Subject: Powered gait trainer for our rehabilitation clinics

We run rehabilitation clinics and build our own therapy equipment. After a stroke or spinal injury, two or three therapists now move a patient's legs by hand. We need a treadmill gait trainer that carries part of the body weight and moves both hips and knees under power. We will build 60 a year.

Patients weigh up to 135 kg. Lift them through at least 500 mm, and relieve up to 70 kg while they walk at up to 2.5 km/h. Hip joints stand 850 to 1,000 mm above the walking surface, thighs measure 380 to 460 mm from hip to knee, and hips are 350 to 440 mm wide. Hips swing from 20° back to 40° forward, and knees bend from straight to 70°, with limp legs too. The walking surface is at least 1,300 x 500 mm.

Patients arrive from behind in wheelchairs up to 650 mm wide, 550 mm over the tyres, on a slope of 1:12 at most. They need a handhold on each side, adjustable by 300 mm in height and good for 1,000 N downward. Two therapists of up to 90 kg sit one on each side, facing the legs. The patient watches our 29-inch screen (VESA 100, M4).

Each bay is 5.0 x 3.0 m and 3.1 m high, with an open aisle behind it for wheelchairs. The machine may weigh 850 kg. Supply is 230 V, 2,700 W.

Patient and therapist must each be able to stop all walking motion. If power fails, staff must be able to lower the patient and free the legs. IEC 60601-1 applies, and ISO 13854 for fingers at the powered joints. It runs eight hours a day and is wiped with disinfectant.

Our works cuts, folds, machines, welds, prints and paints. Regular suppliers cast, forge, extrude, mould, form plastics, wind springs, cut gears, sew, upholster and assemble circuit boards.

## Design

**What walking and boarding demand**

1. **Loads.** The patient hangs with 135 x 9.81 = 1,324 N. I assume a 1.3 s stride at 2.5 km/h. Hips swinging ±20° then peak at 20 x 2π / 1.3 = 97°/s. A heavy patient's limp leg is about 22 kg, centred 0.4 m below the hip. Held straight at 40° it needs 22 x 9.81 x 0.4 x sin 40° = 55 N m, and the brace adds an estimated 25 N m.

**Hanging the patient without blocking the wheelchair**

2. **One column at the right rear, with a jib.** A portal frame would put a second leg on the left, where a therapist works. The column is 330 x 250 mm and turned 35° toward the patient. The jib reaches 976 mm to the middle of the belt. Its 150 x 90 x 4 mm tube sees 1,324 x 976 / 76,600 = 17 MPa.

3. **Winch for lifting.** The rope winds at 45 mm radius, so 80 N m gives 1,778 N. Travel is 650 mm.

4. **Springs for relief, a small actuator for the rest.** A 70 kg counterweight would add 70 x (2π x 1.5)² x 0.02 = 124 N of inertia force at 1.5 steps a second and ±20 mm of bob. That is 18% of the relief. A motor alone would have to hold the full load all day.
   - Two tension springs pull down a moving sheave that hangs in two falls of rope. A lead screw sets their preload.
   - Each has 7 mm wire and 79 coils: 81,500 x 7⁴ / (8 x 53³ x 79) = 2.08 N/mm. At 377 mm of stretch each pulls 784 N. Two springs over two falls give 784 N, or 80 kg.
   - Over its ±35 mm stroke the ball-screw actuator corrects only 2 x 2.08 x 35 = 146 N. It is rated at 700 N.

**Moving the legs inside the handrails**

5. **Ball screws along the links.** With the braces at their widest, 116 mm remains between the joint's outer plate and the handrail, and a finger needs 25 mm of that. A motor across the joint is 100 mm long before its gearbox. So each motor lies beside a screw that pushes a 50 mm lever.
   - Hip: 42:14 belt and 3 mm lead. At 40° forward the effective lever is 46 mm, and 0.45 N m x 286 x 0.88 = 113 N m against the 80 needed. At the ends of travel it still gives 80 N m.
   - Knee: 30:14 belt and 5 mm lead give 35 N m at worst. A heavy patient's horizontal shank needs an estimated 27 N m.
   - At 115°/s the hip motor turns 115 / 6 x 314 = 6,020 rpm, within its 7,500.
   - One trunnion of each drive is a load pin, which measures joint effort.

6. **Plates, bearings and stops.** Two 8 mm 6061 plates stand 48 mm apart and carry a flanged ball bearing each. Dowels keep their bores in line. Stop posts of 42CrMo4 sit with 8 mm spigots in both plates, so their screws only retain them.

7. **Fitting the person.** Thigh bars slide ±50 mm and shin bars ±40 mm, with index holes every 10 mm. Each brace moves 65 mm sideways by handwheel. The screw lies 155 mm off the guide rods. At a friction of 0.2 a slider shorter than 2 x 0.2 x 155 = 62 mm would jam, so its sleeves are 120 mm long.

**Letting the pelvis rise and the braces get out of the way**

8. **A parallelogram behind the patient.** A plain vertical slide would carry about 50 kg of braces some 0.8 m ahead of it. With bushes 300 mm apart, friction of 0.1 would cost about 260 N. Two 500 mm arms on pins avoid that and keep the braces upright. A 1,700 N gas spring on a 150 mm tail balances 1,700 x 150 / 500 = 510 N. Travel is 500 x sin 14° = ±121 mm.

9. **A gate on an arm and a guide link.** On a plain hinge the right brace would first move about 110 mm sideways for every 100 mm back, into the hoisted patient. The link cuts this to about 16 mm. The arm swings through 123° in all, and the nearer hip axis ends about 300 mm outside the ramp. The 80 x 140 x 5 mm arm sees about 15 MPa from an estimated 100 kg.

**Treadmill, seats and handholds**

10. **Treadmill.** The 610 mm belt slides on a waxed phenolic face over a 25 mm MDF deck on six rubber buffers. A 7 N m motor drives the front roller 4:1. The roller's rated 27 N m gives 27 / 0.046 = 587 N at the belt. At a friction of 0.3 the heaviest patient needs 397 N.

11. **Handrails.** Locking gas springs raise telescopic posts by 380 mm. With 1,000 N on a grip 1.1 m out, the keyed S355 stem sees about 143 MPa, and the 35 x 6 mm rail 1,000 x 618 / 3,424 = 180 MPa. Yield is 355 MPa.

12. **Seats.** Folded 6 mm brackets carry the cushions 101 mm in from their plate: 883 x 101 / 1,230 = 73 MPa at the fold, or 883 x 231 / 1,230 = 166 MPa with all the weight on the cushion's inner edge. S235 yields at 235 MPa.

**Power, stopping and cables**

13. **Supply.** The 48 V supply, treadmill and 24 V supply take 1,440 + 750 + 150 = 2,340 W. Conversion losses, with those of the isolating transformer, may add 360 W at most; they still have to be worked out.

14. **Stopping.** Two base buttons, a pull cord and the patient's button open two relay chains. These drop two contactors in series and the treadmill drive's safe stop inputs. The gate switch halts braces and belt but leaves the winch live, because boarding needs it.

15. **Cables.** The braces' cables are tied to screwed saddles on both sides of the gate's hinges, the parallelogram and each hip. Two junction boxes on the carriage let each leg unplug.

**Making 60 a year**

- Frame, jib and arms: sawn tube and laser-cut plate, welded and painted. The column's walls are two folded 4 mm halves. Joints are flat or square-cut where possible.
- Covers: folded steel. Pieces under the posts are separate, so the long covers lift off alone.
- Joint plates, links, slides and housings: laser-cut or milled aluminium.
- Rollers, pins, sheaves and posts: turned.
- Leg and rear shells: vacuum-formed 3 mm ABS with 3° draft, then routed. Sixty sets don't justify injection moulds. Soft washers take up the varying wall.
- Knee belt covers: printed PA12.
- Harness, cuff straps and cushions: sewn or upholstered.
- Bought: motors, ball screws, actuators, winch, gas springs, bearings, supplies, drives and screen.

**Assembly and service**

1. Weld and paint the base; fit the feet.
2. Thread deck and rollers into the belt, loop the drive belt over the front roller, and lower them in.
3. Fit the electrical tray and the base covers.
4. Raise the column; bolt in the relief unit and winch; add the jib.
5. Hang the gate, parallelogram and carriage.
6. Build each leg on its inner plates, close it with the outer ones, and hang it.
7. Fit shells, cuffs and posts; finish the wiring and test the stops; add hood, seats, ramp and harness.

The column's front panels unscrew for access to springs and winch. Sliding a leg motor in its slots tensions its belt.

**Check against the brief**

- Lift 135 kg through 500 mm: met, 1,778 N and 650 mm.
- Relief of 70 kg: met, 80 kg.
- 2.5 km/h: met by the belt, 3.3 km/h. Leg tracking at that speed: to be tested with hips at ±20° and over the full 60°. The full 60° makes a stride (sin 40° + sin 20°) / (2 x sin 20°) = 1.44 times as long. At the same belt speed it lasts 1.3 x 1.44 = 1.87 s, and the hips peak at 30 x 2π / 1.87 = 101°/s, within the hip drive's 115. Short, high steps through 60° in 1.3 s would need 30 x 2π / 1.3 = 145°/s, which is more than it gives. Whether the clinics need such steps is still to be asked; a yes calls for a faster hip drive. The knee drive gives 315°/s, and the peak speed of a 70° bend within the swing phase must be worked out against that.
- Hip height: met, 809 to 1,051 mm. Thigh: met, 370 to 470 mm. Hip width: met, 314 to 444 mm between pads.
- Cuffs for patients up to 135 kg: missed for thighs thicker than 128 mm or calves thicker than 130 - 2 x (6 + 1.2) = 116 mm, which need the larger set described below.
- Vest for patients up to 135 kg: missed for large girths. It comes in one size, about 950 mm around inside its padding, so a larger one must be made.
- Joint ranges: met, hip -30 to +60°, knee 0 to 90°. Limp legs: met by calculation, to be tested. A heavy straight leg can't be held at 60°.
- Walking surface: met, 1,477 x 610 mm over the deck.
- Wheelchair: width met, 764 mm between post feet, 620 mm of plate at the ramp's top. Wider tyre tracks won't fit. The slope is 176 / 2,112 = 1:12 as drawn, with nothing to spare. Levelling feet screwed out make it steeper, so the ramp must get longer.
- Handholds: 380 mm of adjustment, met. Stresses in stem and rail allow 1,000 N; the post's lock and foot are to be tested.
- Therapists' seats: met, 166 MPa at worst under 90 kg, against a yield of 235 MPa.
- Screen: met, VESA 100.
- Bay: met, 4.5 m with the ramp, about 2.6 m with the gate open, 2.77 m high.
- Mass: estimated at 750 kg from the model's volumes, to be weighed.
- Supply: 230 V, met. 2,700 W isn't shown, as it takes an efficiency of 2,340 / 2,700 = 87% from the socket to the outputs. If the losses prove higher, the controls must cap the 48 V load.
- Stops: met for the therapist, missed for a patient whose right arm is disabled, as a stroke can leave it. The patient's button is on the right handrail, so its reach with the left hand is to be tested. The left handrail needs a second button in the same two chains. Still to be worked out are its terminals and a cable route to a rail that rises 380 mm and slides 250 mm, clear of wheelchair and therapist. Lowering by the red release handle and freeing the unbraked legs: to be tested.
- IEC 60601-1: missed as long as disinfectant can reach the mains units; the rest is to be tested. ISO 13854: shell slots end 25 mm clear of the links; the whole joint is to be tested.
- Disinfectant: missed, as it can reach the mains units through the hood's seams and front vents.
- Eight-hour duty: to be tested. The spring loops have an estimated fatigue factor of 1.7 at full relief. The ball screws' life under walking loads is still to be calculated.
- Volume of 60 a year: met by processes without costly moulds.

**Trade-offs I accept**

- At the widest setting the hand-moved braces pass the posts by about 28 mm, enough for a finger. Another 25 mm of travel on each side would give 444 + 2 x 25 = 494 mm between the pads, but leave only 3 mm at the posts.
- The ankles are not powered; sprung slings lift the feet.
- The cuffs come in one size. The thigh cuff leaves 142 - 2 x (6 + 1.2) = 128 mm between its padding and straps, so patients with thicker thighs need a larger one. Many near 135 kg will, so a larger set must be made and sized on such patients. It sits further from the braces, so the rods' reach and the room between the thighs have to be checked. The model that follows has neither these cuffs, nor the larger vest, nor the longer ramp, nor the left handrail's button, nor the hood's gaskets and drip hoods, and it can't be released without all of them.
- Each side's hip width is set separately, so the therapist must match the two.
- The leg joints' sealed bearings and the covers are the main protection against liquids; the covers meet with 1 mm gaps and have no gaskets along their seams. Mains units lie under the hood, so its seams must get a gasket. Its front vents open right above the mains inlet and the inrush limiter, so they must get drip hoods. Still to be worked out are a gasket that seals without lifting the hood off its seats, and drip hoods that let enough air through.

design.py (build123d, millimetres) builds the pieces and their assembly, and ends with product, the parts list, where each made piece names the folder of its shop programs. Its other words: bodies: what moves as one, the first standing still; joins: how the copies of a body hold; joints: a tree, each at 0 in the pose drawn; stops: copies that meet at the end of a range; loops: pins that close a linkage; couples: gears, screws, belts and cables; springs: their two ends; cables: drawn only; order: each copy with the way it comes from, and how far; show: about six seconds of the product at work; carries: the load of its use; yearly: how many are made in a year; spec: the ratings, loads, sizes and flows of such a product; drives: what moves each axis; tools: tool points with their payload; harnesses: wires and cables with their ends, holds and runs, cut to length; tolerances: datums, sizes and fits that matter, by piece. Part 1 of 7:

FILE: design.py
"""Lower-limb rehabilitation gait trainer: treadmill, weight-support column, swinging pelvis support and two powered leg braces.

x runs rearward along the belt, y to the user's right, z up. Leg pieces are drawn from the side: x rearward, y up the link, z across.
"""

import math
from contextlib import contextmanager
from functools import cache

from build123d import *


def polar(radius, degrees, centre=(0, 0)):
    return (centre[0] + radius * math.cos(math.radians(degrees)), centre[1] + radius * math.sin(math.radians(degrees)))


def grid(first, second):
    return [(a, b) for a in first for b in second]


def both(size):
    return (-size, size)


def bolt_circle(diameter, count, start=45):
    return [polar(diameter / 2, start + 360 * k / count) for k in range(count)]


# ---------------------------------------------------------------- sizes: base
FRONT, REAR, HALF, WELL = -1554, 827, 500, 330  # ends, half width, and half width of the belt's well
SKIRT_Z, COVER_Z, HOOD_Z, SKIN, COVER_T = 62, 191, 283, 2, 3
HOOD_CORNER, HOOD_BROW, HOOD_LIP, SHOULDER_BROW, HOOD_END = 40, -950, -852, -822, -732
TUBE_Y, TUBE_W, TUBE_H, TUBE_WALL, FRAME_Z = 436, 100, 140, 4, 36
FRAME_FRONT, FRAME_REAR, BEAM_W, BEAM_WALL, CROSS, CROSS_WALL, PAD = -1540, 815, 50, 6, 40, 5, 12
FRAME_TOP, FRAME_IN, FRAME_OUT = FRAME_Z + TUBE_H, TUBE_Y - TUBE_W / 2, TUBE_Y + TUBE_W / 2
FRAME_MID = FRAME_Z + TUBE_H / 2
CROSS_X = (-1460, -1020, -300, 400)
OUTRIGGERS = {"long": (520, 300), "short": (760, 220)}  # x and length
FOOT_X, OUTRIGGER_FOOT, FOOT_PAD = (-1470, -350, 640), 50, 70
COVER_SCREWS, COVER_LEDGE, COVER_RESTS, WING_SCREW, WING_TAB = grid((-600, 100), (120,)), (-660, 410), (500, 620), (176, 120), 50
COVER_HALF, COVER_LIP, LEDGE_Y, NIP_GUARD = FRAME_OUT + PAD + COVER_T, 12, FRAME_IN + 12, (610, 765)
COVER_SEAM, HOOD_SEAM, SEAM_GAP = 695, (-1320, -300), 1  # what lies beyond the seams stays under the posts; the rest lifts off
HOOD_SCREWS, HOOD_VENTS = grid(both(250), (150,)), grid(range(100, 421, 80), (240, 258))
SEAT_X, SEAT_Y, SEAT_Z, SEAT_PLATE = -900, 400, 294, 6
SEAT_BOLTS, SEAT_TOP_BOLT = grid((-34, 34), (16, 49)), (-50, 197)
SEAT_BRACKET_X = -873
HOOD_CUSHION = (-1155, 380)
HOOD_RESTS = grid(HOOD_CUSHION[:1], both(412))  # a buffer on a pillar takes a sitter's weight from each cushion to the side tube
CUSHION, CUSHION_SCREWS = (260, 230), grid(both(65), both(65))
BOARD_T, FOAM_T, VINYL, PAD_EDGE = 12, 25, 1.5, 8
RAMP_START, RAMP_BROW, RAMP_RUN, RAMP_HALF, RAMP_T = 731, FRAME_REAR + 15, 12 * FRAME_TOP, 400, 4  # 1:12
RAMP_SCREWS, RAMP_STRINGERS, RAMP_NECK = grid((790,), both(250)), (-300, -100, 100, 300), 40
RAMP_ANGLE, RAMP_LENGTH = math.degrees(math.atan2(FRAME_TOP, RAMP_RUN)), math.hypot(FRAME_TOP, RAMP_RUN)
TRUNK_HOLE = (640, 100)  # x and z where the cables cross the side tube

# ---------------------------------------------------------------- sizes: treadmill
BELT_Z, BELT_T, BELT_W = 180, 2, 610
ROLLER_X, ROLLER_D, ROLLER_L, AXLE_D, AXLE_BOLT_Y = (-900, 700), 90, 620, 25, 376
ROLLER_Z = BELT_Z - BELT_T - ROLLER_D / 2
HUB_RIM, PULLEY_RIM, SADDLE_T, AXLE_HALF, AXLE_GROUND = 5, 52, 20, FRAME_IN - 1, AXLE_D - 0.04
DECK_X, DECK_HALF, DECK_T, DECK_FACE, BUFFER_H = (-832, 645), 375, 25, 1, 20
DECK_Z = BELT_Z - BELT_T - DECK_FACE - DECK_T
BUFFERS, DECK_RECESS_D, DECK_RECESS = grid((-640, -100, 480), both(352)), 26, 11
TRAY_X, TRAY_HALF, TRAY_T = (-1482, -998), 380, 5
TRAY_Z = FRAME_Z + CROSS + TRAY_T
TRAY_SCREWS = grid(CROSS_X[:2], both(371))
MOTOR_AT, MOTOR_RISE, MOTOR_FEET = (-1130, -283), 75, grid(both(68), (40, 180))
DRIVE_BELT_Y, ROLLER_PULLEY, MOTOR_PULLEY, FLYWHEEL_GAP = -340, 128, 32, 5
RIBS, RIB_PITCH, RIB_DEPTH, RIB_ROOT, RIB_ANGLE, RIBBED_BACK, PULLEY_FACE = 16, 2.34, 2.2, 0.5, 40, 2, 44  # ISO 9982 PJ
IDLER_D, IDLER_AT, IDLER_TRAVEL, IDLER_FEET = 40, (-1030, 167), (-20, 36), grid(both(14), (32,))  # 30 mm of take-up
IDLER_Y = DRIVE_BELT_Y + PULLEY_FACE / 2 + 4
UNITS = {  # on the tray: centre, then length, width and height
    "Treadmill drive": ((-1375, -255), (170, 150, 65)), "Computer": ((-1375, -70), (170, 130, 55)), "Logic supply": ((-1375, 85), (130, 98, 38)),
    "Drive supply": ((-1135, 180), (230, 125, 60)), "Contactor": ((-1050, 5), (60, 45, 75))}
TRAY_UNITS = [(name, centre) for name, (centre, _) in UNITS.items()] + [("Contactor", (-1050, 75))]
UNITS["Inrush limiter"] = ((FRAME_FRONT + BEAM_W / 2, 295), (100, 46, 32))  # it lies along the front beam
TRANSFORMER_AT, TRANSFORMER_H, INLET_Y, CONSOLE_EARS = (-1370, 255), 100, 150, grid((0,), both(24))
STOP_BOARD_AT, STOP_BOARD, STOP_BOARD_HOLES = (-1160, 55), (120, 80), grid(both(55), both(35))
STOP_BUTTON_AT, SCREEN_CABLE_AT = (-705, 430), (-1500, -355)
BRIDGE_X, BRIDGE_W, BRIDGE_HALF, BRIDGE_H, MAINS_EARTHS = -1255, 60, 345, 104, grid((-1185,), (272, 302))
TRAY_EARTH, FRAME_EARTHS, HOOD_EARTH = (-1432, 16), (60, -60), (30, 240)
BRIDGE_FEET = grid((BRIDGE_X,), both(BRIDGE_HALF + 16))
GROMMET = 32
SOCKETS = {  # of the bought units: place on the face, and plug
    "Treadmill drive": {"mains": (55, 45, "pluggable 5.08 3"), "motor": (55, -45, "pluggable 5.08 4"), "encoder": (55, -5, "pluggable 3.81 5"),
                        "bus": (10, 55, "pluggable 3.81 3"), "control": (10, 20, "pluggable 3.81 2"), "stop": (-25, 40, "pluggable 3.81 4")},
    "Computer": {"supply": (55, 45, "pluggable 5.08 2"), "bus": (55, -40, "pluggable 3.81 12"), "stop": (55, 5, "pluggable 3.81 8"), "picture": (-60, -40, "HDMI"),
                 "screen": (-60, -10, "barrel"), "console": (10, 40, "RJ45")},
    "Logic supply": {"mains": (40, 30, "pluggable 5.08 3"), "out": (40, -25, "pluggable 3.81 8")},
    "Drive supply": {"mains": (-45, -35, "pluggable 5.08 3"), "out": (0, 35, "Powerpole 2")},
    "Inrush limiter": {"in": (-25, 0, "pluggable 5.08 2"), "out": (25, 0, "pluggable 5.08 3")},
    "Contactor": {"in": (-12, -11, "pluggable 5.08 2"), "out": (-12, 11, "pluggable 5.08 4"), "coil": (16, 11, "pluggable 3.81 4"), "mirror": (18, -11, "pluggable 3.81 2")},
    "Terminal block": {"power": (59, -17, "Powerpole 2"), "signals": (22, -17, "pluggable 3.81 12"), "cord": (-35, -17, "pluggable 3.81 4"),
                       "patient": (-58, -17, "pluggable 3.81 4"), "gate": (-13, -17, "pluggable 3.81 3"),
                       "preload": (-65, 15, "Mini-Fit 2x3"), "trim": (-43, 15, "Mini-Fit 2x3"), "winch": (-21, 15, "Mini-Fit 2x3"),
                       "left": (11, 15, "pluggable 5.08 6"), "right": (51, 15, "pluggable 5.08 6")},
    "Amplifier": {"supply": (0, -36, "Mini-Fit 2x3"), "sensors": (0, -8, "Micro-Fit 2x3"), "encoder": (0, 16, "Micro-Fit 2x4"), "motor": (0, 42, "Mini-Fit 2x4")}}
BOARD_SPACER, PCB = 5, 1.6

# ---------------------------------------------------------------- sizes: posts, rails, screen
RAIL_POST_X, SCREEN_POST_X = 755, -1490
POST_D, POST_WALL, STEM_D, HUB_D, HUB_H = 90, 5, 50, 80, 108
FOOT_H, FOOT_FLOOR, COLLAR_Z, COLLAR_H, STEM_Z, HUB_Z = 28, 17, 552, 24, 415, 994  # above the cover
HUB_BORE, POST_TRAVEL, POST_BOLTS = 96, 380, bolt_circle(48, 4)
STEM_BORE, STEM_PLUG, BASE_RIM, COLLAR_SPIGOT, BUSH_SEAT, PEG_Z = 34, 12, 5, 100, 8, 12
KEY_W, KEY_L, KEYWAY_FLOOR, POST_KEY_Z, HUB_KEY_Z, KEY_SCREWS = 16, 80, 19.5, COLLAR_Z - 54, 45, (-26, 0, 26)
ARM_W, ARM_TOP, ARM_SHEET, ARM_RISE = 50, 88, 2, (3, 21)
RAIL_ARM, SCREEN_ARM, RAIL_KNOB, GUIDE_T = 492, 205, 328, 12
RAIL_SHOE, RAIL_WALL, RAIL_PLAY = RAIL_KNOB - GUIDE_T, 6, 1
RAIL_D, RAIL_Z, RAIL_ENDS, GRIP_L, GRIP_LEAN, RAIL_TRAVEL = 35, 61, (290, 1135), 225, 14, 250
PATIENT_STOP_X, PATIENT_STOP_Z = 950, (-27, 56)  # on the right handrail
SCREEN, SCREEN_REACH, SCREEN_RISE, SCREEN_SOCKETS = (645, 400, 40), 185, 352, -70
CONDUIT, CLIP_Y, CLIP_Z = 17.8, 56, 720
VESA = grid(both(50), both(50))  # VESA 100, M4

# ---------------------------------------------------------------- sizes: column and weight support
COLUMN_AT, COLUMN_TURN, COLUMN_W, COLUMN_D, COLUMN_WALL, COLUMN_LIP = (548, 613), -35, 330, 250, 4, 40
COLUMN_Z, COLUMN_TOP, COLUMN_FOOT = FRAME_TOP + PAD, 2600, 15  # top
COLUMN_BOLTS = grid((-135, 135), (30, 125)) + grid((-100, 100), (215,)) + [(-40, 30), (0, 215)]
COLUMN_DUCT, COLUMN_OUTLET = (0, 88), (70, 700)
PANELS = {"lower": (194, 1078), "middle": (1096, 2278), "upper": (2282, 2596)}
PANEL_SCREWS = {"lower": (225, 630, 1033), "middle": (1128, 1687, 2240), "upper": (2320, 2560)}
PANEL_HALF, PANEL_SCREW_X, RUNG_Z = 154, 136, 1087
UNLOADER_AT, BACK, BACK_T, BACK_Z = (-22, 150), 68, 8, (220, 2025)
BACK_BOLTS = grid((-45, 120), (470, 1880, 2005))
BACK_WINDOWS = grid([(55, 115)], [(245, 430), (1050, 1210)]) + grid([(-75, 30), (55, 115)], [(650, 900), (1360, 1730)])  # x and z, clear of the shelves
SHELF_Z, SPRING_SLIDE_Z, STEADY_Z, TRIM_SHELF_Z, SHEAVE_SLIDE_Z, SLIDE_T = 550, 830, 955, 1265, 1710, 30
TRIM_TRAVEL, PRELOAD_TRAVEL, TRIM_SHELF_T, SLIDE_BUFFER = 35, (-250, 85), 40, 20
ROD_BLOCK_Z = SHEAVE_SLIDE_Z + SLIDE_T + TRIM_TRAVEL + SLIDE_BUFFER
GUIDE_RODS, SPRINGS, SPRING_D, SPRING_WIRE, ANCHOR_EYE = grid(both(80), (48,)), grid(both(68), (0,)), 60, 7, 35
SPRING_COILS, SPRING_FREE = 79, 660
SPRING_L = SHEAVE_SLIDE_Z - SPRING_SLIDE_Z - SLIDE_T - 2 * ANCHOR_EYE + SPRING_WIRE
SHELF_BOLTS, TRIM_SHELF_BOLTS, ROD_BEAM_BOLTS = both(50), both(18), both(55)
PRELOAD_BOLTS, PRELOAD_NUT_BOLTS, TRIM_BOLTS, RANGERS = bolt_circle(60, 4), grid(both(20), (0,)), grid(both(20), both(38)), [(-54, -26), (-50, 28)]
RANGER_ROOM, RANGER_STEP, RANGER_EAR, RANGER_EAR_T = 15, 14, (-80, -39, -40, -6), 10  # each sensor stands back from its slide by more than its blind zone
ROPE_D, SHEAVE_R, SHEAVE_RISE, FIXED_SHEAVE_Z, CHEEK_BOLTS = 8, 45, 75, 1940, both(16)
ROPE_GROOVE, SHEAVE_ROOT = ROPE_D + 0.6, 2 * SHEAVE_R - ROPE_D - 0.4
SHEAVE_PIN, SHEAVE_SEAT, SHEAVE_RING, SHEAVE_HALF = 20, 52, 7.5, 13  # bearing 6304: bore, outside and half width
CIRCLIP_GROOVE, ROPE_KEEPER = (SHEAVE_RING, SHEAVE_RING + 2.15, 55), polar(64.5, 150, (2 * SHEAVE_R, FIXED_SHEAVE_Z))  # DIN 472, 52 x 2
WINCH_RISE, WINCH_FEET = 90, grid(both(35), (-120, -55))
DRUM_HALF, BARREL_HALF, DRUM_FLANGE, DRUM_TURNS = 35, 28, 108, 5.25  # 3.5 turns stay on at full pay-out
ROPE_PORT, ROPE_PORT_D, ROPE_TAIL_X = (0, 38), 16, -38  # where the rope's end leaves the barrel, and where it lies on the drum's face
ROPE_CLAMP, ROPE_CLAMP_T, ROPE_NIP, ROPE_CLAMP_SCREWS = (-47, -19, *both(20)), 12, 6, grid((-27,), both(11))
THIMBLE_R, THIMBLE_L, THIMBLE_WALL = 12, 27, 2
KEEPER_R, KEEPER_PIN, KEEPER_HALF, KEEPER_SCREWS = SHEAVE_R + 7, 12, 48, grid(both(38), (0,))  # rope keepers stand 2 mm off the sheaves' rims
LOAD_PIN_SCREWS, JIB_PLAY = grid(both(8), (30,)), 1.4  # the sheaves' end play takes up the tube's tolerance
AMPLIFIERS, AMPLIFIER, TERMINALS_AT, TERMINALS = grid((-80, -42, -4), (385,)), (32, 108, 70), (-45, 270), (152, 64, 40)
HOLSTER_AT, HOLSTER_SCREWS = (48, 1130), grid((0,), (55, 85))  # on the column's far side
PENDANT_INLET, STOP_INLET, RELEASE_AT, RELEASE_PULL = (125, 880), (22, 1000), (70, 1380), 25
JIB_W, JIB_H, JIB_TAIL, JIB_NOSE, JIB_BOLTS = 90, 150, 70, 70, grid((-50, 100), both(66))
HANG_X, SPREADER_Z, SPREADER_L, SPREADER_D, STRAP_Y = -15, 2225, 500, 50, 185
HOIST_TRAVEL, JIB_DUCT, ROPE_GUIDE_SCREWS, LIMIT_DROP, LIMIT_GAP = (-150, 500), (-42, 18), grid(both(20), (0,)), 20, 4
HOISTED = -180  # the drum's turn that holds the patient clear of the belt
EYE_DROP, FORK_SPREAD, FORK_DROP, CARABINER, WEB_W, WEB_T = 54, 76, 120, (44, 92, 8), 25, 2
EYE_PATH, EYE_BEND = [(-28, -SPREADER_D / 2), (-28, -EYE_DROP), (28, -EYE_DROP), (28, -SPREADER_D / 2)], 17
STRIKER_Z = COLUMN_TOP + 2 * PAD - LIMIT_DROP - LIMIT_GAP + HOIST_TRAVEL[0]
ROPE_EYE_RISE, ROPE_EYE_BEND, ROPE_EYE_D = 60, 25, 12
ROPE_EYE_PATH = [(-32, -SPREADER_D / 2), (-32, -ROPE_EYE_RISE), (32, -ROPE_EYE_RISE), (32, -SPREADER_D / 2)]
VEST_DEPTH, VEST_HALF, VEST_Z, VEST_T, VEST_CORNER, VEST_STRAP_Y = 236, 165, (1230, 1480), 4, 60, 90
VEST_BELTS, VEST_GAP = (1250, 1335), 20
BUCKLE_BARS, BUCKLE_T = ((-24, -18), (-4, 2), (9, 16)), 3  # along the strap: anchor bar, friction bar, nose
LEG_STRAP_Y, LEG_STRAP_DROP, GROIN_PAD, VEST_PAD_T, VEST_PAD_Z = 46, 200, (90, 15), 8, VEST_Z[0] + 85

# ---------------------------------------------------------------- sizes: gate and pelvis carriage
# The gate hangs on an arm and is steered by a link: the braces first draw back between the posts, then swing clear of the ramp.
HINGE_AT, GUIDE_ROOT = (20, 510), (62, 30)  # the arm's hinge in the column's frame, and the link's pivot from it
KNUCKLE, GUIDE_END, GATE_SWING = (1060, 118), (82, 50), 123  # the arm's joint with the rear housing, and the link's pivot from it
GATE_ARM_Z, GATE_ARM_W, GATE_ARM_H, GATE_ARM_WALL, GATE_ARM_START = 1095, 80, 140, 5, 45
LUG_T, HEEL_HALF, HINGE_SHIM, GATE_FLANGE = 20, 30, 2, (64, 296, 15)
HEEL_Z = GATE_ARM_H / 2 + LUG_T
LUG_Z = HEEL_Z + 2 + HINGE_SHIM
HINGE_BOLTS, GATE_BOLTS = grid(both(112), (-132, 0, 132)), grid(both(20), both(132))
NUT_PLATE_SCREWS, HINGE_PIN_SCREWS = grid((0,), both(40)), grid((0,), both(21))
LATCH_AT, LATCH_PIN, LATCH_LIFT, DETENT_R = (250, 85), 12, 12, 60  # along the arm and beside it
OPEN_BUFFER, OPEN_STOP_R = (75, -42), 65  # the buffer in the arm's side, and the plate on the lower lug that it lands on squarely
# Screwed tie saddles of the moving cables, each a place and a heading on its host
SADDLE_SCREWS, COLUMN_SADDLE, LUG_SADDLES, ARM_SADDLES = grid(both(10), (0,)), (205, 830, 45), [(-20, -60, 60), (190, -165, 90)], [(500, 0, 0), (660, 0, 0)]
NOSE_SADDLE, TRUNK_SADDLE, LEG_SADDLE = (1012, 903, 143), (496, 1000, 53), (428, 995, -90)
GAP, PLATE = 37, 8  # half the room between the gate plates or the carriage cheeks, and their thickness
ARM_L, UPPER_PIVOT, LOWER_PIVOT, RISE_ANGLE = 500, (1050, 1343), (960, 958), 14
ARM_CRANK, CRANK_ANGLE, CRANK_SCREW, BOSS = 67, 40, (70, 8), 22
UPPER_ARM_END, ARM_TAIL, BALANCE_FOOT, BALANCE_PISTON, BALANCE_TRAVEL = 50, 150, (1160, 720), (320, 330), both(40)
TAIL_T, TAIL_HALF, TAIL_FRONT, RISE_STOP_D = 12, 16, -24, 20
RISE_STOPS = [polar(TAIL_HALF + RISE_STOP_D / 2, side * (RISE_ANGLE + 90), polar(120, side * RISE_ANGLE, UPPER_PIVOT)) for side in both(1)]
BUMPER_X, BUMPER_SCREW = (-355, -72), -102
HOUSING = [(1005, 1472, 16), (1005, 1024, 12), (902, 990, 50), (902, 920, 50), (1005, 866, 12), (1008, 560, 20), (1272, 596, 50), (1272, 1310, 8), (1322, 1328, 16),
           (1322, 1472, 16)]
HOUSING_DEPTH, HOUSING_EDGE, HOUSING_HEEL, SHELL, SHELL_GAP = 58, 12, 40, 3, 0.4
HOUSING_SCREWS = [(1069, 1414), (1201, 1417), (997, 957), (1206, 960), (1071, 619), (1207, 624)]
HANDLE_SCREWS = grid((1142,), (1174, 1294))
GATE_SPACERS = [(1045, 660), (1215, 670), (1125, 1040), (1060, 1260), (1270, 1420)]
GATE_WINDOWS, HOUSING_INLET = [(1055, 1205, 750, 920), (1165, 1215, 1010, 1240)], (1100, 785)
CHEEK = [(395, 1360, 4), (395, 985, 4), (432, 934, 20), (492, 934, 25), (560, 1130, 200), (575, 1280, 200), (572, 1362, 18)]
RACK_X, RACK_Z, RACK_HALF, RACK_BAR, RACK_END = (335, 395), (985, 1290), 203, 15, 12
RACK_MID = sum(RACK_X) / 2
RACK_BARS_Z = (RACK_Z[0] + RACK_BAR / 2, RACK_Z[1] - RACK_BAR / 2)
RACK_END_BOLTS, SPINE_BOLTS, SPINE_T, SPINE_SCREWS_Z = both(18), both(20), 20, (1020, 1120, 1200)
WIDTH_RODS_Z, SLIDER_Y, SLIDER_W, SLIDER_X, WIDTH_TRAVEL = (1025, 1250), 128, 60, (333, 385), (-20, 45)  # a finger's room stays between braces and posts
WHEEL_AT, WIDTH_ARM_BOLTS, WIDTH_NUT_BOLTS, WIDTH_ARM_T = (520, 1078), (348, 372), grid((0,), both(15)), 12
MOUNT_T, MOUNT_BOLTS, WIDTH_THREAD, CORD_EYE = 12, grid(both(18), both(64)), (-115, -8), (1458, 25)
WIDTH_NUT_THREAD, SLIDER_BUSH, SLIDER_SLEEVE = (45, 67), 25, 120
UPRIGHT_Z, UPRIGHT_T, UPRIGHT_SCREWS, PAD_Z, PAD_TRAVEL, PAD_STEM = (1296, 1630), 35, grid((412,), (1312, 1346)), 1588, 180, 160
BACK_PAD, BACK_PAD_SCREWS, PAD_DOWELS = (245, 90), bolt_circle(40, 3, 30), both(18)
PAD_WAIST = (8, PAD_STEM - 6, 28)  # from, to, diameter
PELVIS_Z, PELVIS_X, PELVIS_TRAVEL, PELVIS_STEM, PELVIS_STEM_D = 1120, 142, both(30), 280, 20  # the pelvic pad's plate and stem
PELVIS_HALF, PELVIS_DEPTH, PELVIS_GUIDE_H, PELVIS_BOLTS = 144, 312, 54, grid(both(27), both(18))
INDEX_PITCH, INDEX_HOLE, INDEX_THREAD, INDEX_LIFT = 10, 5.1, 17, 6  # index plungers of the pelvic pad, thighs and shanks
JUNCTION_AT, JUNCTION, JUNCTION_SCREWS, JUNCTION_OUTLETS = (490, 1245), (140, 60, 42), grid(both(45), (18,)), (435, 460)

# ---------------------------------------------------------------- sizes: leg braces
HIP_X, HIP_Y, HIP_Z, THIGH = -25, 225, 1110, 420
POSE = {"left": (-15, 20), "right": (22, 8)}  # hip and knee flexion
CROUCH = (50, 80)  # the legs bend as the pelvis sinks
HIP_RANGE, KNEE_RANGE, THIGH_TRAVEL, SHANK_TRAVEL = (-30, 60), (0, 90), 50, 40
LEG_GAP, LEG_PLATE = 24, 8  # half the room between the side plates
LEG_FACE = LEG_GAP + LEG_PLATE
LEVER, LEVER_T, HIP_LEVER, KNEE_LEVER = 50, 7.8, 105, 135
HIP_TRUNNION, KNEE_TRUNNION = (220, 43), (-48, 220)
KNEE_STOP_R, KNEE_STOP_ANGLE, KNEE_STOP_SLOT, KNEE_STOP_WALL, KNEE_OVERRUN = 26, 28, 15, 4, 1
STOP_POST_D, STOP_SPIGOT = 10, 8
HIP_STOPS, KNEE_STOPS = [polar(40, -23), polar(40, 173)], [polar(KNEE_STOP_R, KNEE_STOP_ANGLE)]
SCREW_TEETH, SERVO_TEETH, TOOTH_PITCH, SERVO_BOLTS = {"hip": 42, "knee": 30}, 14, 3, bolt_circle(34, 4)
SERVO_X, SERVO_SLIDE, BELT_CENTRES = 46, 1.5, {"hip": 46.05, "knee": 45.86}  # the motor's slots, and where it stands on a 180 and a 159 belt
BELT_COVER_SCREWS, BELT_COVER_EAR, BELT_COVER_WALL = grid((26,), both(19.4)), 17, 1.5
THRUST_D, THRUST_SEAT, RETAINER_T, RETAINER_BOLTS = 30, (-5, 9), 6, grid(both(14.5), both(16.5))
CLEVIS_L, PUSH_TUBE_L, SCREW_FLAT = 48, 93, 3.5  # DIN 71752 G8x32
SCREW_D, SCREW_LEAD, SCREW_END, NUT_D, NUT_NOSE = 14, {"hip": 3, "knee": 5}, 38, 27, 22
SENSOR_SCREWS, FLAG_SCREW, FLAG_TURN = grid(both(20), (0,)), (-13, 0), {"hip": 0, "knee": 90}  # each load pin's flag lies along its screw
JOINT_SEAT, JOINT_JOURNAL, ROLLER_SEAT = 29.98, 17.01, 51.98  # N7, k5, N7
JOINT_BOARD, JOINT_BOARD_HOLES = (84, 54), grid(both(38), both(23))
HIP_BOARD, KNEE_BOARD = ((212, -57), 0), ((-98, 72), -90)  # centre and turn
HIP_PLATE = [(-54, -30, 28), (125, -38, 30), (162, -90, 10), (290, -86, 10), (296, -48, 10), (328, -48, 10), (328, 66, 10), (200, 66, 100), (-54, 32, 28)]
THIGH_PLATE = [(-30, -28, 25), (41, -28, 35), (41, 30, 10), (24, 48, 20), (24, 245, 6), (-116, 245, 30), (-139, 195, 40), (-139, 100, 100), (-127, 27, 6),
               (-60, 16, 30)]
HIP_BLOCK_X, HIP_BLOCK_SCREWS, HIP_BLOCK_BOLTS = 295, grid((310,), (-32, 0, 32)), grid(both(32), both(13))
HIP_DOWELS, GUIDE_DOWELS = grid((310,), both(16)), grid((-10,), (100, 236))  # they keep the side plates' bores in line
HIP_WINDOWS, THIGH_WINDOWS = [(180, 20), (130, -16), (200, -57)], [(-98, 72), (-90, 150), (-90, 205)]
HIP_CABLE_WAYS, THIGH_CABLE_WAY, CABLE_NOTCH = [(272, 312, -125, -75), (-85, -45, -5, 38)], (-160, -110, 232, 305), 25
HIP_TIES, KNEE_TIES = [(274, -68, 115), (70, 29, 186), (-28, 24, 183)], [(-129, 185, -90)]  # place and heading
HIP_CLIP, CLIP_SCREW, CLIP_WALL, LEG_CABLE_D = (140, 52, 198), (0, 10), 0.8, 6.5
BAR_W, BAR_T, BAR_L, GUIDE_Y, SLIDE_PLAY = 32, 30, 300, (66, 245), 0.1
GUIDE_SCREWS, GUIDE_CAP_SCREWS, THIGH_KNOB, THIGH_KEY = grid((-10,), (80, 170)) + [(10, 100), (12, 236)], grid((76, 150, 205), both(19.5)), 216, 186
THIGH_CLAMP = (228, -9.5)  # a knob that takes the play out of the slide
SHANK_T, SHANK_L, SHANK_SLOT, SHIN, SHIN_Y = 36, 250, 95, (24, 20), (-335, -150)
SHANK_CAP_SCREWS, SHANK_KNOB, SHANK_KEY = grid((-105, -195, -242), both(14)), -222, -240
SHELL_DEPTH, SHELL_ROUND, SHELL_EDGE, SHELL_BACK, BOSS_D, BOSS_H = 40, 26, 20, 15, 72, 12
BOSS_BLENDS, BLEND_H = {"hip": [(0, 47), (0, 26)], "thigh": [(-20, 53), (-2, 24)]}, 8  # a swell runs into each boss: centre and radius of its foot and its top
# The hip shell's belly and the thigh shell's sloping top stay a finger's room apart at the shortest thigh, over the hip's whole range.
HIP_SHELL = [(-68, 56, 60), (-68, -60, 66), (6, -88, 90), (122, -62, 30), (165, -122, 50), (341, -92, 60), (341, 92, 35), (90, 92, 300)]
THIGH_SHELL = [(50, 233, 30), (-136, 303, 64), (-165, 120, 300), (-118, -55, 100), (-40, -98, 70), (50, -60, 60)]
HIP_POSTS, HIP_FIXINGS, THIGH_POSTS, THIGH_FIXINGS = [(90, -15), (276, 35)], [(140, 15), (240, -10)], [(-78, -22)], [(-48, 60), (-46, 165)]
SEAM_Y, SEAM_Z, DRAFT, CLAMP_PAD = (58, 170), 7, 3, 4
SLOT_END = BAR_W / 2 + 25  # ISO 13854 finger room between a link and the ends of its slot
CLAMP, CLAMP_BORE, CLAMP_SCREWS, HOLDER_LEVER, LEVER_STUD, SIDE_LEVER_STUD = (44, 42, 35), 20, grid((0,), both(13.5)), 13, 16, 10
CUFF_ROD_PATH, CUFF_ROD_BEND, CUFF_ROD_D, CUFF_ROD_FLAT = [(-150, 0), (0, 0), (0, 198)], 50, 14, 0.5
LEG_CENTRE = 120  # from the brace inward to the middle of the user's leg
CUFFS = {"thigh": (132, 124, 142, 5), "calf": (-165, 120, 130, 3), "ankle": (-312, 102, 100, 3)}  # along the link, rod behind it, size, sheet
CUFF_H, CUFF_FOAM, CUFF_FLAT, CUFF_WEB, CUFF_WEB_T, CUFF_BAR = 50, 6, 46, 38, 1.2, 6
LIFTER_AT, LIFTER_SCREWS, LIFTER_SPREAD, LIFTER_STRAP, LIFTER_SPRING, SLING_DROP = (-138, -140), grid((0,), (-114, -131)), 55, 112, 135, 70
LIFTER_W, LIFTER_WEB, HOOK_WIRE, SPRING_EYE, SNAP_HOOK = 20, 1.5, 3.5, 14, 18
LIFTER_BAR_D, LIFTER_COLLAR = 16, (30, 3)  # each strap lies between two collars

PITCH = {3: 0.5, 4: 0.7, 5: 0.8, 6: 1, 8: 1.25, 10: 1.5, 12: 1.75}
CLEAR = {3: 3.4, 4: 4.5, 5: 5.5, 6: 6.6, 8: 9, 10: 11, 12: 13.5}
CAP_HEAD = {3: 5.5, 4: 7, 5: 8.5, 6: 10, 8: 13, 10: 16, 12: 18}
BUTTON_HEAD = {3: 5.7, 4: 7.6, 5: 9.5, 6: 10.5, 8: 14, 10: 17.5}

# Frames of the large units
WORLD = Location()
SIDE = Plane.XZ.location
COLUMN = Pos(*COLUMN_AT) * Rot(0, 0, COLUMN_TURN)
UNLOADER = COLUMN * Pos(*UNLOADER_AT)
RISER = (UNLOADER * Pos(-SHEAVE_R, 0)).position
JIB_REACH = math.hypot(HANG_X - RISER.X, RISER.Y)
JIB = Pos(RISER.X, RISER.Y, COLUMN_TOP + PAD) * Rot(0, 0, math.degrees(math.atan2(-RISER.Y, HANG_X - RISER.X)))
JIB_END = round(JIB_REACH) + JIB_NOSE
JIB_SWITCHES = [(560, 20), (JIB_END - JIB_NOSE - 30, 26)]  # pull cord and hoist limit
THIMBLE = Pos(HANG_X, 0, SPREADER_Z + ROPE_EYE_RISE - ROPE_EYE_D / 2 + THIMBLE_R)
HINGE = COLUMN * Pos(*HINGE_AT, GATE_ARM_Z)
GATE_REACH = Vector(*KNUCKLE, GATE_ARM_Z) - HINGE.position
GATE_ARM_L, GATE_SHUT = GATE_REACH.length, Rot(0, 0, math.degrees(math.atan2(GATE_REACH.Y, GATE_REACH.X)) - COLUMN_TURN)
GATE_ARM, GATE_OPEN = HINGE * GATE_SHUT, GATE_SHUT * Rot(0, 0, GATE_SWING)
GUIDE_PIVOTS = [(HINGE * Pos(*GUIDE_ROOT)).position, Vector(*KNUCKLE, GATE_ARM_Z) + Vector(*GUIDE_END)]

STEEL, SHEET, ALU, ALU_SHEET, STAINLESS = "mild steel S235", "steel DC01", "aluminium 6061-T6", "aluminium 5052-H32", "stainless steel 304"
SHAFTING, C45, S355, ACETAL = "hardened shaft steel", "steel C45", "structural steel S355", "acetal (POM)"
TEMPERED = "alloy steel 42CrMo4"  # bar bought quenched and tempered, 750 MPa at yield
WHITE, SHELL_WHITE, ORANGE, SILVER, ZINC = "#f0efea paint", "#f0efea plastic", "#d9500f paint", "aluminium", "zinc steel"
BLACK, CLOTH, BRIGHT = "black plastic", "#1b1c1e rubber", "stainless steel"


# ---------------------------------------------------------------- sketches and features
# A feature runs along an axis; its points are (y, z) along x, (x, z) along y and (x, y) along z.
AXES = {"x": Vector(1, 0, 0), "y": Vector(0, 1, 0), "z": Vector(0, 0, 1)}
CUT, KEEP, CENTRE = Mode.SUBTRACT, Mode.INTERSECT, [(0, 0)]
pieces = {}


def made(name, material, finish, **more):
    """Enters a made piece in the parts list."""
    def enter(function):
        pieces[name] = {"folder": function.__name__.removeprefix("make_"), "material": material, "finish": finish, **more}
        return function
    return enter


def bought(name, article, finish=None, grams=None, **more):
    """Enters a bought piece in the parts list."""
    def enter(function):
        pieces[name] = {"bought": article, **({"finish": finish} if finish else {}), **({"grams": grams} if grams else {}), **more}
        return function
    return enter


def point(axis, level, at=(0, 0)):
    return Vector({"x": (level, *at), "y": (at[0], level, at[1]), "z": (*at, level)}[axis])


def spot(side, level=0, at=(0, 0)):
    """A place whose z points to that side, such as "-y"."""
    turn = {"+z": (0, 0, 0), "-z": (180, 0, 0), "+x": (0, 90, 0), "-x": (0, -90, 0), "+y": (-90, 0, 0), "-y": (90, 0, 0)}[side]
    return Location(point(side[1], level, at), turn)


def seen(frame, points):
    """Points of a frame, in plan."""
    return [tuple((frame * Pos(*p)).position)[:2] for p in points]


def mount_screws(mounts, pattern=SADDLE_SCREWS):
    """The screws of cable mounts at (x, y, heading)."""
    return [at for x, y, heading in mounts for at in seen(Pos(x, y) * Rot(0, 0, heading), pattern)]


def thread(size, start, end, points=CENTRE, axis="z", male=False, pitch=None):
    return [{"male": male, "d": size, "pitch": pitch or PITCH[size], "from": list(point(axis, start, p)), "to": list(point(axis, end, p))} for p in points]


def rect(x0, x1, y0, y1, radius=0):
    return [(x0, y0, radius), (x1, y0, radius), (x1, y1, radius), (x0, y1, radius)]


def centred(width, height, radius=0):
    return rect(*both(width / 2), *both(height / 2), radius)


def outline(corners):
    """Sketch: a polygon whose corners are (x, y) or (x, y, radius)."""
    points, ends, edges = [Vector(*c[:2]) for c in corners], [], []
    for k, corner in enumerate(corners):
        here, radius = points[k], corner[2] if len(corner) > 2 else 0
        back, on = (points[k - 1] - here).normalized(), (points[(k + 1) % len(points)] - here).normalized()
        half = math.radians(back.get_angle(on)) / 2
        run = radius / math.tan(half)
        ends.append((here + back * run, here + (back + on).normalized() * (radius / math.sin(half) - radius) if radius else None, here + on * run))
    for (start, crest, end), following in zip(ends, ends[1:] + ends[:1]):
        if crest is not None:
            edges.append(Edge.make_three_point_arc(start, crest, end))
        if (following[0] - end).length > 1e-6:
            edges.append(Edge.make_line(end, following[0]))
    return Face(Wire(edges))


def shifted(corners, by, closed=True):
    """The corners with each side moved to its left; by is one distance, or one for each side."""
    count, out = len(corners), []
    by = by if isinstance(by, list) else [by] * count
    for k, corner in enumerate(corners):
        here, radius = Vector(*corner[:2]), corner[2] if len(corner) > 2 else 0
        into, onto = (here - Vector(*corners[k - 1][:2])).normalized(), (Vector(*corners[(k + 1) % count][:2]) - here).normalized()
        if not closed and k in (0, count - 1):
            way = into if k else onto
            out.append((here.X - way.Y * by[k], here.Y + way.X * by[k], 0))
            continue
        turn = into.cross(onto).Z
        moved = here + (onto * by[k - 1] - into * by[k]) / turn
        out.append((moved.X, moved.Y, radius and radius - math.copysign(1, turn) * min(by[k - 1], by[k])))
    return out


def strip(path, thickness):
    """Corners of a bent strip that lies to the left of its path; the radii are those on the path."""
    return list(path) + shifted(path, thickness, closed=False)[::-1]


def loop(wheels, grow=0):
    """Sketch: what a belt encloses, counter-clockwise round wheels (x, y, radius); a negative radius presses on its back."""
    wheels, runs, edges = [(Vector(x, y), r + grow) for x, y, r in wheels], [], []
    for (a, ra), (b, rb) in zip(wheels, wheels[1:] + wheels[:1]):
        out = (b - a).normalized().rotate(Axis.Z, -math.degrees(math.acos((ra - rb) / (b - a).length)))
        runs.append((a + out * ra, b + out * rb))
    for (start, end), following in zip(runs, runs[1:] + runs[:1]):
        edges += [Edge.make_line(start, end), Edge.make_tangent_arc(end, end - start, following[0])]
    return Face(Wire(edges))


def ring_sector(inner, outer, start, end):
    """Sketch: the part of a ring between two angles."""
    arcs = [Edge.make_three_point_arc(*[polar(radius, angle) for angle in (start, (start + end) / 2, end)]) for radius in (outer, inner)]
    return Face(Wire(arcs + [Edge.make_line(polar(inner, angle), polar(outer, angle)) for angle in (start, end)]))


def slab(sketch, start, end, axis="z", mode=Mode.ADD):
    """Extrudes a sketch, or the outline of a list of corners, from one level to another."""
    plane = {"x": Plane.YZ.offset(start), "y": Plane.XZ.offset(-start), "z": Plane.XY.offset(start)}[axis]
    extrude(plane * (outline(sketch) if isinstance(sketch, list) else sketch), end - start, dir=AXES[axis], mode=mode)


def turned(profile, points=CENTRE, axis="z", mode=Mode.ADD):
    """Revolves a closed profile of (diameter, level) or (diameter, level, radius) at each point."""
    section = Plane.XZ * outline([(d / 2, *rest) for d, *rest in profile])
    solid = revolve(section, Axis.Z, mode=Mode.PRIVATE)
    add([spot("+" + axis, 0, p) * solid for p in points], mode=mode)


def disc(diameter, start, end, points=CENTRE, axis="z", mode=Mode.ADD):
    with Locations(*[spot("+" + axis, (start + end) / 2, p) for p in points]):
        Cylinder(diameter / 2, abs(end - start), mode=mode)


def holes(diameter, start, end, points=CENTRE, axis="z"):
    disc(diameter, start, end, points, axis, CUT)


def tapped(size, face, depth, points=CENTRE, axis="z"):
    """Blind tapped holes; the tap drill goes three pitches further."""
    holes(size, face, face + depth, points, axis)
    holes(round(size - PITCH[size], 1), face, face + depth + math.copysign(3 * PITCH[size], depth), points, axis)


def sunk(size, face, back, depth, points=CENTRE, axis="z"):
    """Counterbored holes for cap screws."""
    holes(CLEAR[size], face, back, points, axis)
    holes(CAP_HEAD[size] + 1, face, face + math.copysign(depth, back - face), points, axis)


def box_tube(width, height, wall, start, end, axis="x"):
    slab(centred(width, height, 2 * wall), start, end, axis)
    slab(centred(width - 2 * wall, height - 2 * wall, wall), start, end, axis, CUT)


def mitre(level, angle, side):
    """Saws off the end (side 1) or the start (side -1) of a bar along x; the cut leans by the angle toward +x."""
    with Locations(Pos(level, 0, 0) * Rot(0, angle, 0) * Pos(side * 100, 0, 0)):
        Box(200, 200, 200, mode=CUT)


def sleeve(outside, bore, length):
    with BuildPart() as part:
        disc(outside, 0, length)
        holes(bore, 0, length)
    return part.part


def flanged_bush(bore, outside, length, flange, thickness):
    """Its flange stands on z = 0."""
    with BuildPart() as part:
        turned([(bore, -length), (outside - 0.6, -length), (outside, 0.5 - length), (outside, 0), (flange, 0), (flange, thickness), (bore, thickness)])
    return part.part


def flat(corners, thickness, *patterns, windows=()):
    """A plate on z = 0 with patterns of (diameter, points) and windows through it."""
    with BuildPart() as part:
        slab(corners, 0, thickness)
        for diameter, points in patterns:
            holes(diameter, 0, thickness, points)
        for window in windows:
            slab(window, 0, thickness, mode=CUT)
    return part.part


def belt(wheels, thickness, width):
    with BuildPart() as part:
        slab(loop(wheels, thickness), *both(width / 2))
        slab(loop(wheels), *both(width / 2), mode=CUT)
    return part.part


def mirrored(piece, plane=Plane.XY):
    with BuildPart() as part:
        add(piece.mirror(plane))
    return part.part


def pillow(rim, edges, depth, rise, wall=0):
    """The body of a formed shell on z = 0: a drafted side, then a round of that rise which draws in by edges to a flat crown. With wall, the room inside."""
    side = depth - rise
    lean = side * math.tan(math.radians(DRAFT))
    steps = [math.radians(a) for a in range(0, 91, 15)]
    rings = [Pos(0, 0, side + (rise - wall) * math.sin(a)) * outline(shifted(rim, [e - (e - lean - wall) * math.cos(a) for e in edges])) for a in steps]
    with BuildPart() as part:
        loft([outline(shifted(rim, wall)), rings[0]], ruled=True)
        loft(rings)
    return part.part


def dimples(points, crown, floor, wall=0):
    """Screw recesses formed in a shell's crown; with wall, their inner side."""
    foot = 14 + 0.8 * wall
    rim = foot + 2 * (crown - floor)
    turned([(0, floor - wall), (foot, floor - wall), (rim, crown - wall, 7 - wall), (rim + 8, crown - wall + 0.2), (rim + 8, crown + 1), (0, crown + 1)], points, mode=CUT)


def sockets(unit, face):
    """The mouths of a bought unit's sockets."""
    for x, y, plug in SOCKETS[unit].values():
        words = plug.split()
        if words[0] == "pluggable":
            size = (float(words[1]) * int(words[2]) + 1.5, 3 * float(words[1]))
        elif words[0].endswith("Fit"):
            size = (4.2 * int(plug[-1]) + 2, 10)
        else:
            size = {"HDMI": (14, 5), "barrel": (6, 6), "RJ45": (12, 6.8), "Powerpole": (16, 5)}[words[0]]
        slab(Pos(x, y) * outline(centred(*size)), face - 10, face, mode=CUT)


# ---------------------------------------------------------------- standard parts
def socket_head(across, top, depth):
    slab([polar(across / math.sqrt(3), 60 * k) for k in range(6)], top - depth, top, mode=CUT)


def make_cap_screw(size, length):
    with BuildPart() as part:
        disc(CAP_HEAD[size], 0, size)
        disc(size, -length, 0)
        socket_head(0.8 * size, size, 0.55 * size)
    return part.part


def make_button_screw(size, length):
    head = BUTTON_HEAD[size]
    with BuildPart() as part:
        turned([(0, -length), (size, -length), (size, 0), (head, 0), (head, 0.1 * size), (0.88 * head, 0.25 * size), (0.45 * head, 0.55 * size), (0, 0.55 * size)])
        socket_head(0.6 * size, 0.55 * size, 0.35 * size)
    return part.part


def make_set_screw(size, length):
    with BuildPart() as part:
        turned([(0, -length), (0.78 * size, -length), (size, 0.1 * size - length), (size, 0), (0, 0)])
        socket_head(size / 2, 0, 0.4 * size)
    return part.part


def make_tapping_screw(size, length):
    with BuildPart() as part:
        turned([(0, -length), (0.2 * size, -length), (size, 0.8 * size - length), (size, 0), (1.9 * size, 0), (1.9 * size, 0.5 * size), (1.3 * size, 0.8 * size), (0, 0.8 * size)])
    return part.part


def nut(size, across, height):
    return flat([polar(across / math.sqrt(3), 60 * k) for k in range(6)], height, (size, CENTRE))


@bought("Nut M10", "ISO4032 M10")
def make_nut_m10():
    return nut(10, 16, 8.4)


@bought("Washer M4", "ISO7089 M4")
def make_washer_m4():
    return sleeve(9, 4.3, 0.8)


@bought("Washer M5", "ISO7089 M5")
def make_washer_m5():
    return sleeve(10, 5.3, 1)


@bought("Sensor nut", "lock nut M12 x 1", "brass", 4, threads=thread(12, 0, 4, pitch=1))
def make_sensor_nut():
    return nut(12, 17, 4)


@bought("Lock nut M8", "ISO7040 M8")
def make_lock_nut_m8():
    with BuildPart() as part:
        add(nut(8, 13, 6.8))
        turned([(8, 6.8), (12.2, 6.8), (10.4, 9.2), (8, 9.2)])
    return part.part


@bought("Thin nut M12", "ISO4035 M12")
def make_thin_nut_m12():
    return nut(12, 18, 6)


@bought("Nut M5", "ISO4032 M5")
def make_nut_m5():
    return nut(5, 8, 4.7)


@bought("Weld nut M8", "weld nut DIN 929 M8", ZINC, 6, material=STEEL, threads=thread(8, 0, 6.5))
def make_weld_nut_m8():
    return nut(8, 14, 6.5)


@bought("Clinch nut M5", "CLINCH M5")
def make_clinch_nut_m5():
    with BuildPart() as part:
        turned([(5, -0.9), (6.4, -0.9), (6.4, 0), (8.7, 0), (8.7, 2), (5, 2)])
    return part.part


@bought("Earth stud", "STUD M5x10")
def make_earth_stud():
    with BuildPart() as part:
        disc(5, 0, 10)
    return part.part


@bought("Washer M12", "ISO7089 M12")
def make_washer_m12():
    return sleeve(24, 13, 2.5)


def clevis_pin(size, grip, clip):
    """Its head stands on z = 0; the groove takes an E-clip of that thickness."""
    groove, tip = -grip - 0.2, -grip - 3.5
    with BuildPart() as part:
        turned([(0, tip), (size - 1, tip), (size, tip + 0.5), (size, groove - clip - 0.05), (size - 2, groove - clip - 0.05), (size - 2, groove), (size, groove), (size, 0),
                (size + 4, 0), (size + 4, 1.5), (0, 1.5)])
    return part.part


def e_clip(groove, thickness):
    with BuildPart() as part:
        add(sleeve(2 * groove, groove, thickness))
        slab(rect(-groove, 0, *both(0.43 * groove)), 0, thickness, mode=CUT)
    return part.part


@bought("Clevis pin 8", "hardened clevis pin 8 x 16, grooved for an E-clip", "steel", 9)
def make_clevis_pin_8():
    return clevis_pin(8, 16, 0.7)


@bought("Clevis pin 10", "hardened clevis pin 10 x 24, grooved for an E-clip", "steel", 18)
def make_clevis_pin_10():
    return clevis_pin(10, 24, 1)


@bought("E-clip 6", "DIN6799 6")
def make_e_clip_6():
    return e_clip(6, 0.7)


@bought("E-clip 8", "DIN6799 8")
def make_e_clip_8():
    return e_clip(8, 1)


def inner_ring(bore, outside, width):
    return sleeve(bore + 0.32 * (outside - bore), bore, width)


def outer_ring(bore, outside, width):
    return sleeve(outside, bore + 0.32 * (outside - bore) + 0.6, width)


# ---------------------------------------------------------------- base frame, MIG welded
@made("Side tube", STEEL, WHITE)
def make_side_tube():
    with BuildPart() as part:
        box_tube(TUBE_W, TUBE_H, TUBE_WALL, FRAME_FRONT, FRAME_REAR)
        holes(14, -TUBE_H / 2, 0, grid(FOOT_X, (0,)))
        holes(GROMMET, *both(TUBE_W / 2), [(TRUNK_HOLE[0], TRUNK_HOLE[1] - FRAME_MID)], "y")
        holes(50, 0, TUBE_H / 2, [(STOP_BUTTON_AT[0], 0)])  # room for the stop button's contact block
    return part.part

@made("Front beam", STEEL, WHITE)
def make_front_beam():
    with BuildPart() as part:
        box_tube(BEAM_W, TUBE_H, BEAM_WALL, *both(FRAME_IN), "y")
        holes(5, 0, TUBE_H / 2, [(0, INLET_Y + y) for y in both(48)] + grid((0,), FRAME_EARTHS) + CONSOLE_EARS)
        holes(5, 0, TUBE_H / 2, [(0, UNITS["Inrush limiter"][0][1] + along) for along, _ in unit_ears("Inrush limiter", (0, 0))])
    return part.part


@made("Rear beam", STEEL, WHITE)
def make_rear_beam():
    with BuildPart() as part:
        box_tube(BEAM_W, TUBE_H, BEAM_WALL, *both(FRAME_IN), "y")
        holes(CLEAR[10], *both(BEAM_W / 2), grid(both(AXLE_BOLT_Y), (ROLLER_Z - FRAME_MID,)), "x")
        holes(6, 0, TUBE_H / 2, [(0, y) for _, y in RAMP_SCREWS])
    return part.part


@made("Cross tube", STEEL, WHITE)
def make_cross_tube():
    with BuildPart() as part:
        box_tube(CROSS, CROSS, CROSS_WALL, *both(FRAME_IN), "y")
        holes(5, 0, CROSS / 2, [(0, y) for _, y in TRAY_SCREWS[:2]])
    return part.part


def outrigger(x, length):
    with BuildPart() as part:
        box_tube(TUBE_W, TUBE_H, TUBE_WALL, 0, length, "y")
        holes(14, -TUBE_H / 2, 0, [(0, length - OUTRIGGER_FOOT)])
        bolts = seen(Pos(-x, -FRAME_OUT) * COLUMN, COLUMN_BOLTS)
        holes(16, 0, TUBE_H / 2, [(a, b) for a, b in bolts if abs(a) < TUBE_W / 2 and b < length])  # room for the column bolts' tips
    return part.part


@made("Long outrigger", STEEL, WHITE)
def make_long_outrigger():
    return outrigger(*OUTRIGGERS["long"])


@made("Short outrigger", STEEL, WHITE)
def make_short_outrigger():
    return outrigger(*OUTRIGGERS["short"])


@made("Pedestal", STEEL, WHITE)
def make_pedestal():
    with BuildPart() as part:
        box_tube(TUBE_W, TUBE_W, TUBE_WALL, 0, HOOD_Z - SKIN - PAD - FRAME_TOP, "z")
        holes(6, 0, TUBE_W / 2, [(0, 45)], "x")  # vent
    return part.part


@made("Post pad", STEEL, WHITE)
def make_post_pad():
    return flat(centred(96, 96, 6), PAD, (10, POST_BOLTS))


@made("Foot pad", STEEL, WHITE)
def make_foot_pad():
    return flat(centred(FOOT_PAD, FOOT_PAD, 6), PAD, (12, CENTRE))


@made("Cover pad", STEEL, WHITE)
def make_cover_pad():
    return flat(centred(60, 36, 4), PAD, (8, CENTRE))


@made("Cover ledge", STEEL, WHITE)
def make_cover_ledge():
    return flat(rect(*COVER_LEDGE, *both(18), 4), PAD)


@made("Seat pad", STEEL, WHITE)
def make_seat_pad():
    return flat(rect(*both(70), 5, SKIRT_Z - 2, 4), 15, (8, SEAT_BOLTS))


def wing(inset):
    """Plan of the base where it widens round the column: from the rear, past the column's corners, to the side."""
    near, far = seen(COLUMN, [(-COLUMN_W / 2 - SKIN - 1, 0), (-COLUMN_W / 2 - SKIN - 1, COLUMN_D + SKIN + 1)])
    heel = (REAR, far[1] + (REAR - far[0]) * math.tan(math.radians(COLUMN_TURN)))
    return shifted([(REAR, WELL, 0), (*heel, 4), (*far, 4), (*near, 4), (near[0] - near[1] + HALF, HALF, 0)], inset, closed=False)


@made("Column pad", STEEL, WHITE)
def make_column_pad():
    edge = wing(SKIN + 2)[1:4]
    corners = [(edge[0][0], FRAME_IN + 4, 6), *[(x, y, 6) for x, y, _ in edge], (edge[2][0], FRAME_IN + 4, 6)]
    return flat(corners, PAD, (12, seen(COLUMN, COLUMN_BOLTS)), (10, seen(Pos(RAIL_POST_X, TUBE_Y), POST_BOLTS)), (44, seen(COLUMN, [COLUMN_DUCT])))


@made("Deck bracket", STEEL, WHITE)
def make_deck_bracket():
    with BuildPart() as part:
        slab([(0, 0), (60, 0), (60, 6), (6, 6), (6, 40), (0, 40)], *both(30), "x")
        holes(8, 0, 6, [(0, FRAME_IN - BUFFERS[1][1])])
    return part.part


@made("Front saddle", STEEL, WHITE)
def make_front_saddle():
    with BuildPart() as part:
        slab(rect(*both(35), -40, 0, 3), *both(SADDLE_T / 2))
        slab(rect(*both(13), -AXLE_D / 2, 20, 7), *both(SADDLE_T / 2), mode=CUT)
        holes(10, -40, 0, CENTRE, "y")
    return part.part


@made("Rear saddle", STEEL, WHITE)
def make_rear_saddle():
    return flat(centred(60, SADDLE_T), 20)


@bought("Levelling foot", "levelling foot 60 mm, M12 x 35, rubber sole", BLACK, 140, threads=thread(12, 14, 49, male=True))
def make_levelling_foot():
    with BuildPart() as part:
        turned([(0, 0), (60, 0), (60, 6), (24, 14), (12, 14), (12, 49), (0, 49)])
    return part.part


# ---------------------------------------------------------------- covers, seats and ramp
@made("Hood top", SHEET, WHITE)
def make_hood_top():
    def slope(brow, end, drop, y0, y1):
        slab(strip([(end, -drop), (brow, 0, 2 * SKIN), (HOOD_BROW - 10, 0)], SKIN), y0, y1, "y")
    edge, nose, (seam_x, seam_y) = HALF - SKIN, HOOD_CORNER - SKIN, HOOD_SEAM
    with BuildPart() as part:
        slab([(FRONT + SKIN, seam_y), HOOD_SEAM, (seam_x, -edge), (HOOD_BROW - 10, -edge), (HOOD_BROW - 10, edge), (FRONT + SKIN, edge, nose)], -SKIN, 0)
        slope(HOOD_BROW, HOOD_LIP, HOOD_Z - COVER_Z + 3, *both(WELL - SKIN))
        for side in both(1):
            slope(SHOULDER_BROW, HOOD_END, HOOD_Z - COVER_Z, side * WELL, side * edge)
        holes(CLEAR[4], -SKIN, 0, [(HOOD_CUSHION[0] + x, side * HOOD_CUSHION[1] + y) for side in both(1) for x, y in CUSHION_SCREWS])
    return part.part


def skirt_side():
    """The slope at a hood skirt's rear end, and the hole for the seat's top bolt."""
    slab([(SHOULDER_BROW, 0), (HOOD_END, COVER_Z - HOOD_Z), (HOOD_END, 0)], *both(HALF), "y", CUT)
    holes(10, *both(HALF), [(SEAT_BRACKET_X + SEAT_TOP_BOLT[0], SEAT_TOP_BOLT[1] - HOOD_Z)], "y")


def skirt_vents():
    for side, (y, z) in grid(both(1), HOOD_VENTS):
        slab(Pos(side * y, z - HOOD_Z) * outline(centred(60, 5, 2.5)), FRONT, FRONT + SKIN, "x", CUT)


@made("Left hood skirt", SHEET, WHITE)
def make_left_hood_skirt():
    with BuildPart() as part:
        slab(rect(HOOD_SEAM[0], HOOD_END, -HALF, SKIN - HALF), SKIRT_Z - HOOD_Z, 0)
        skirt_side()
    return part.part


@made("Right hood skirt", SHEET, WHITE)
def make_right_hood_skirt():
    sill = FRAME_TOP + 4 - HOOD_Z
    with BuildPart() as part:
        slab(strip([(HOOD_END, HALF), (FRONT, HALF, HOOD_CORNER), (FRONT, HOOD_SEAM[1])], SKIN), SKIRT_Z - HOOD_Z, 0)
        skirt_side()
        skirt_vents()
        holes(10, FRONT, FRONT + SKIN, [(y, z - HOOD_Z) for y, z in HOOD_SCREWS], "x")
        slab(rect(INLET_Y - 36, INLET_Y + 36, sill, sill + 42, 3), FRONT, FRONT + SKIN, "x", CUT)  # mains inlet
        slab(rect(*both(13), sill, sill + 24, 3), FRONT, FRONT + SKIN, "x", CUT)  # console socket
        holes(5, FRONT, FRONT + SKIN, [(HOOD_EARTH[0], HOOD_EARTH[1] - HOOD_Z)], "x")
    return part.part


CORNER_X, CORNER_Y = (edge - SEAM_GAP for edge in HOOD_SEAM)


@made("Corner top", SHEET, WHITE)
def make_corner_top():
    corners = [(FRONT + SKIN, SKIN - HALF, HOOD_CORNER - SKIN), (CORNER_X, SKIN - HALF), (CORNER_X, CORNER_Y), (FRONT + SKIN, CORNER_Y)]
    return flat(corners, SKIN, (CLEAR[10] + 1, seen(Pos(SCREEN_POST_X, -TUBE_Y), POST_BOLTS)), (GROMMET, [SCREEN_CABLE_AT]))


@made("Corner skirt", SHEET, WHITE)
def make_corner_skirt():
    with BuildPart() as part:
        slab(strip([(FRONT, CORNER_Y), (FRONT, -HALF, HOOD_CORNER), (CORNER_X, -HALF)], SKIN), SKIRT_Z - HOOD_Z, 0)
        skirt_vents()
    return part.part


@made("Corner ledge", STEEL, WHITE)
def make_corner_ledge():  # the hood rests on it
    return flat(strip([(CORNER_X + 15, 10 - HALF), (CORNER_X + 15, CORNER_Y + 15), (FRONT + 10, CORNER_Y + 15)], 35), 2 * SKIN)


@made("Hood cheek", SHEET, WHITE)
def make_hood_cheek():
    drop = HOOD_Z - COVER_Z
    return flat([(HOOD_BROW - 3, 0), (HOOD_LIP - 3, -drop - 3), (HOOD_END, -drop - 3), (HOOD_END, -drop), (SHOULDER_BROW, 0)], SKIN)


COVER_BEND, COVER_DROP = 2 * COVER_T, SKIRT_Z - COVER_Z


def cover_edge(reach):
    """Section of a right cover's top from that far out, with its lip turned down beside the belt."""
    return strip([(reach, 0), (WELL, 0, COVER_BEND), (WELL, -COVER_LIP)], COVER_T)
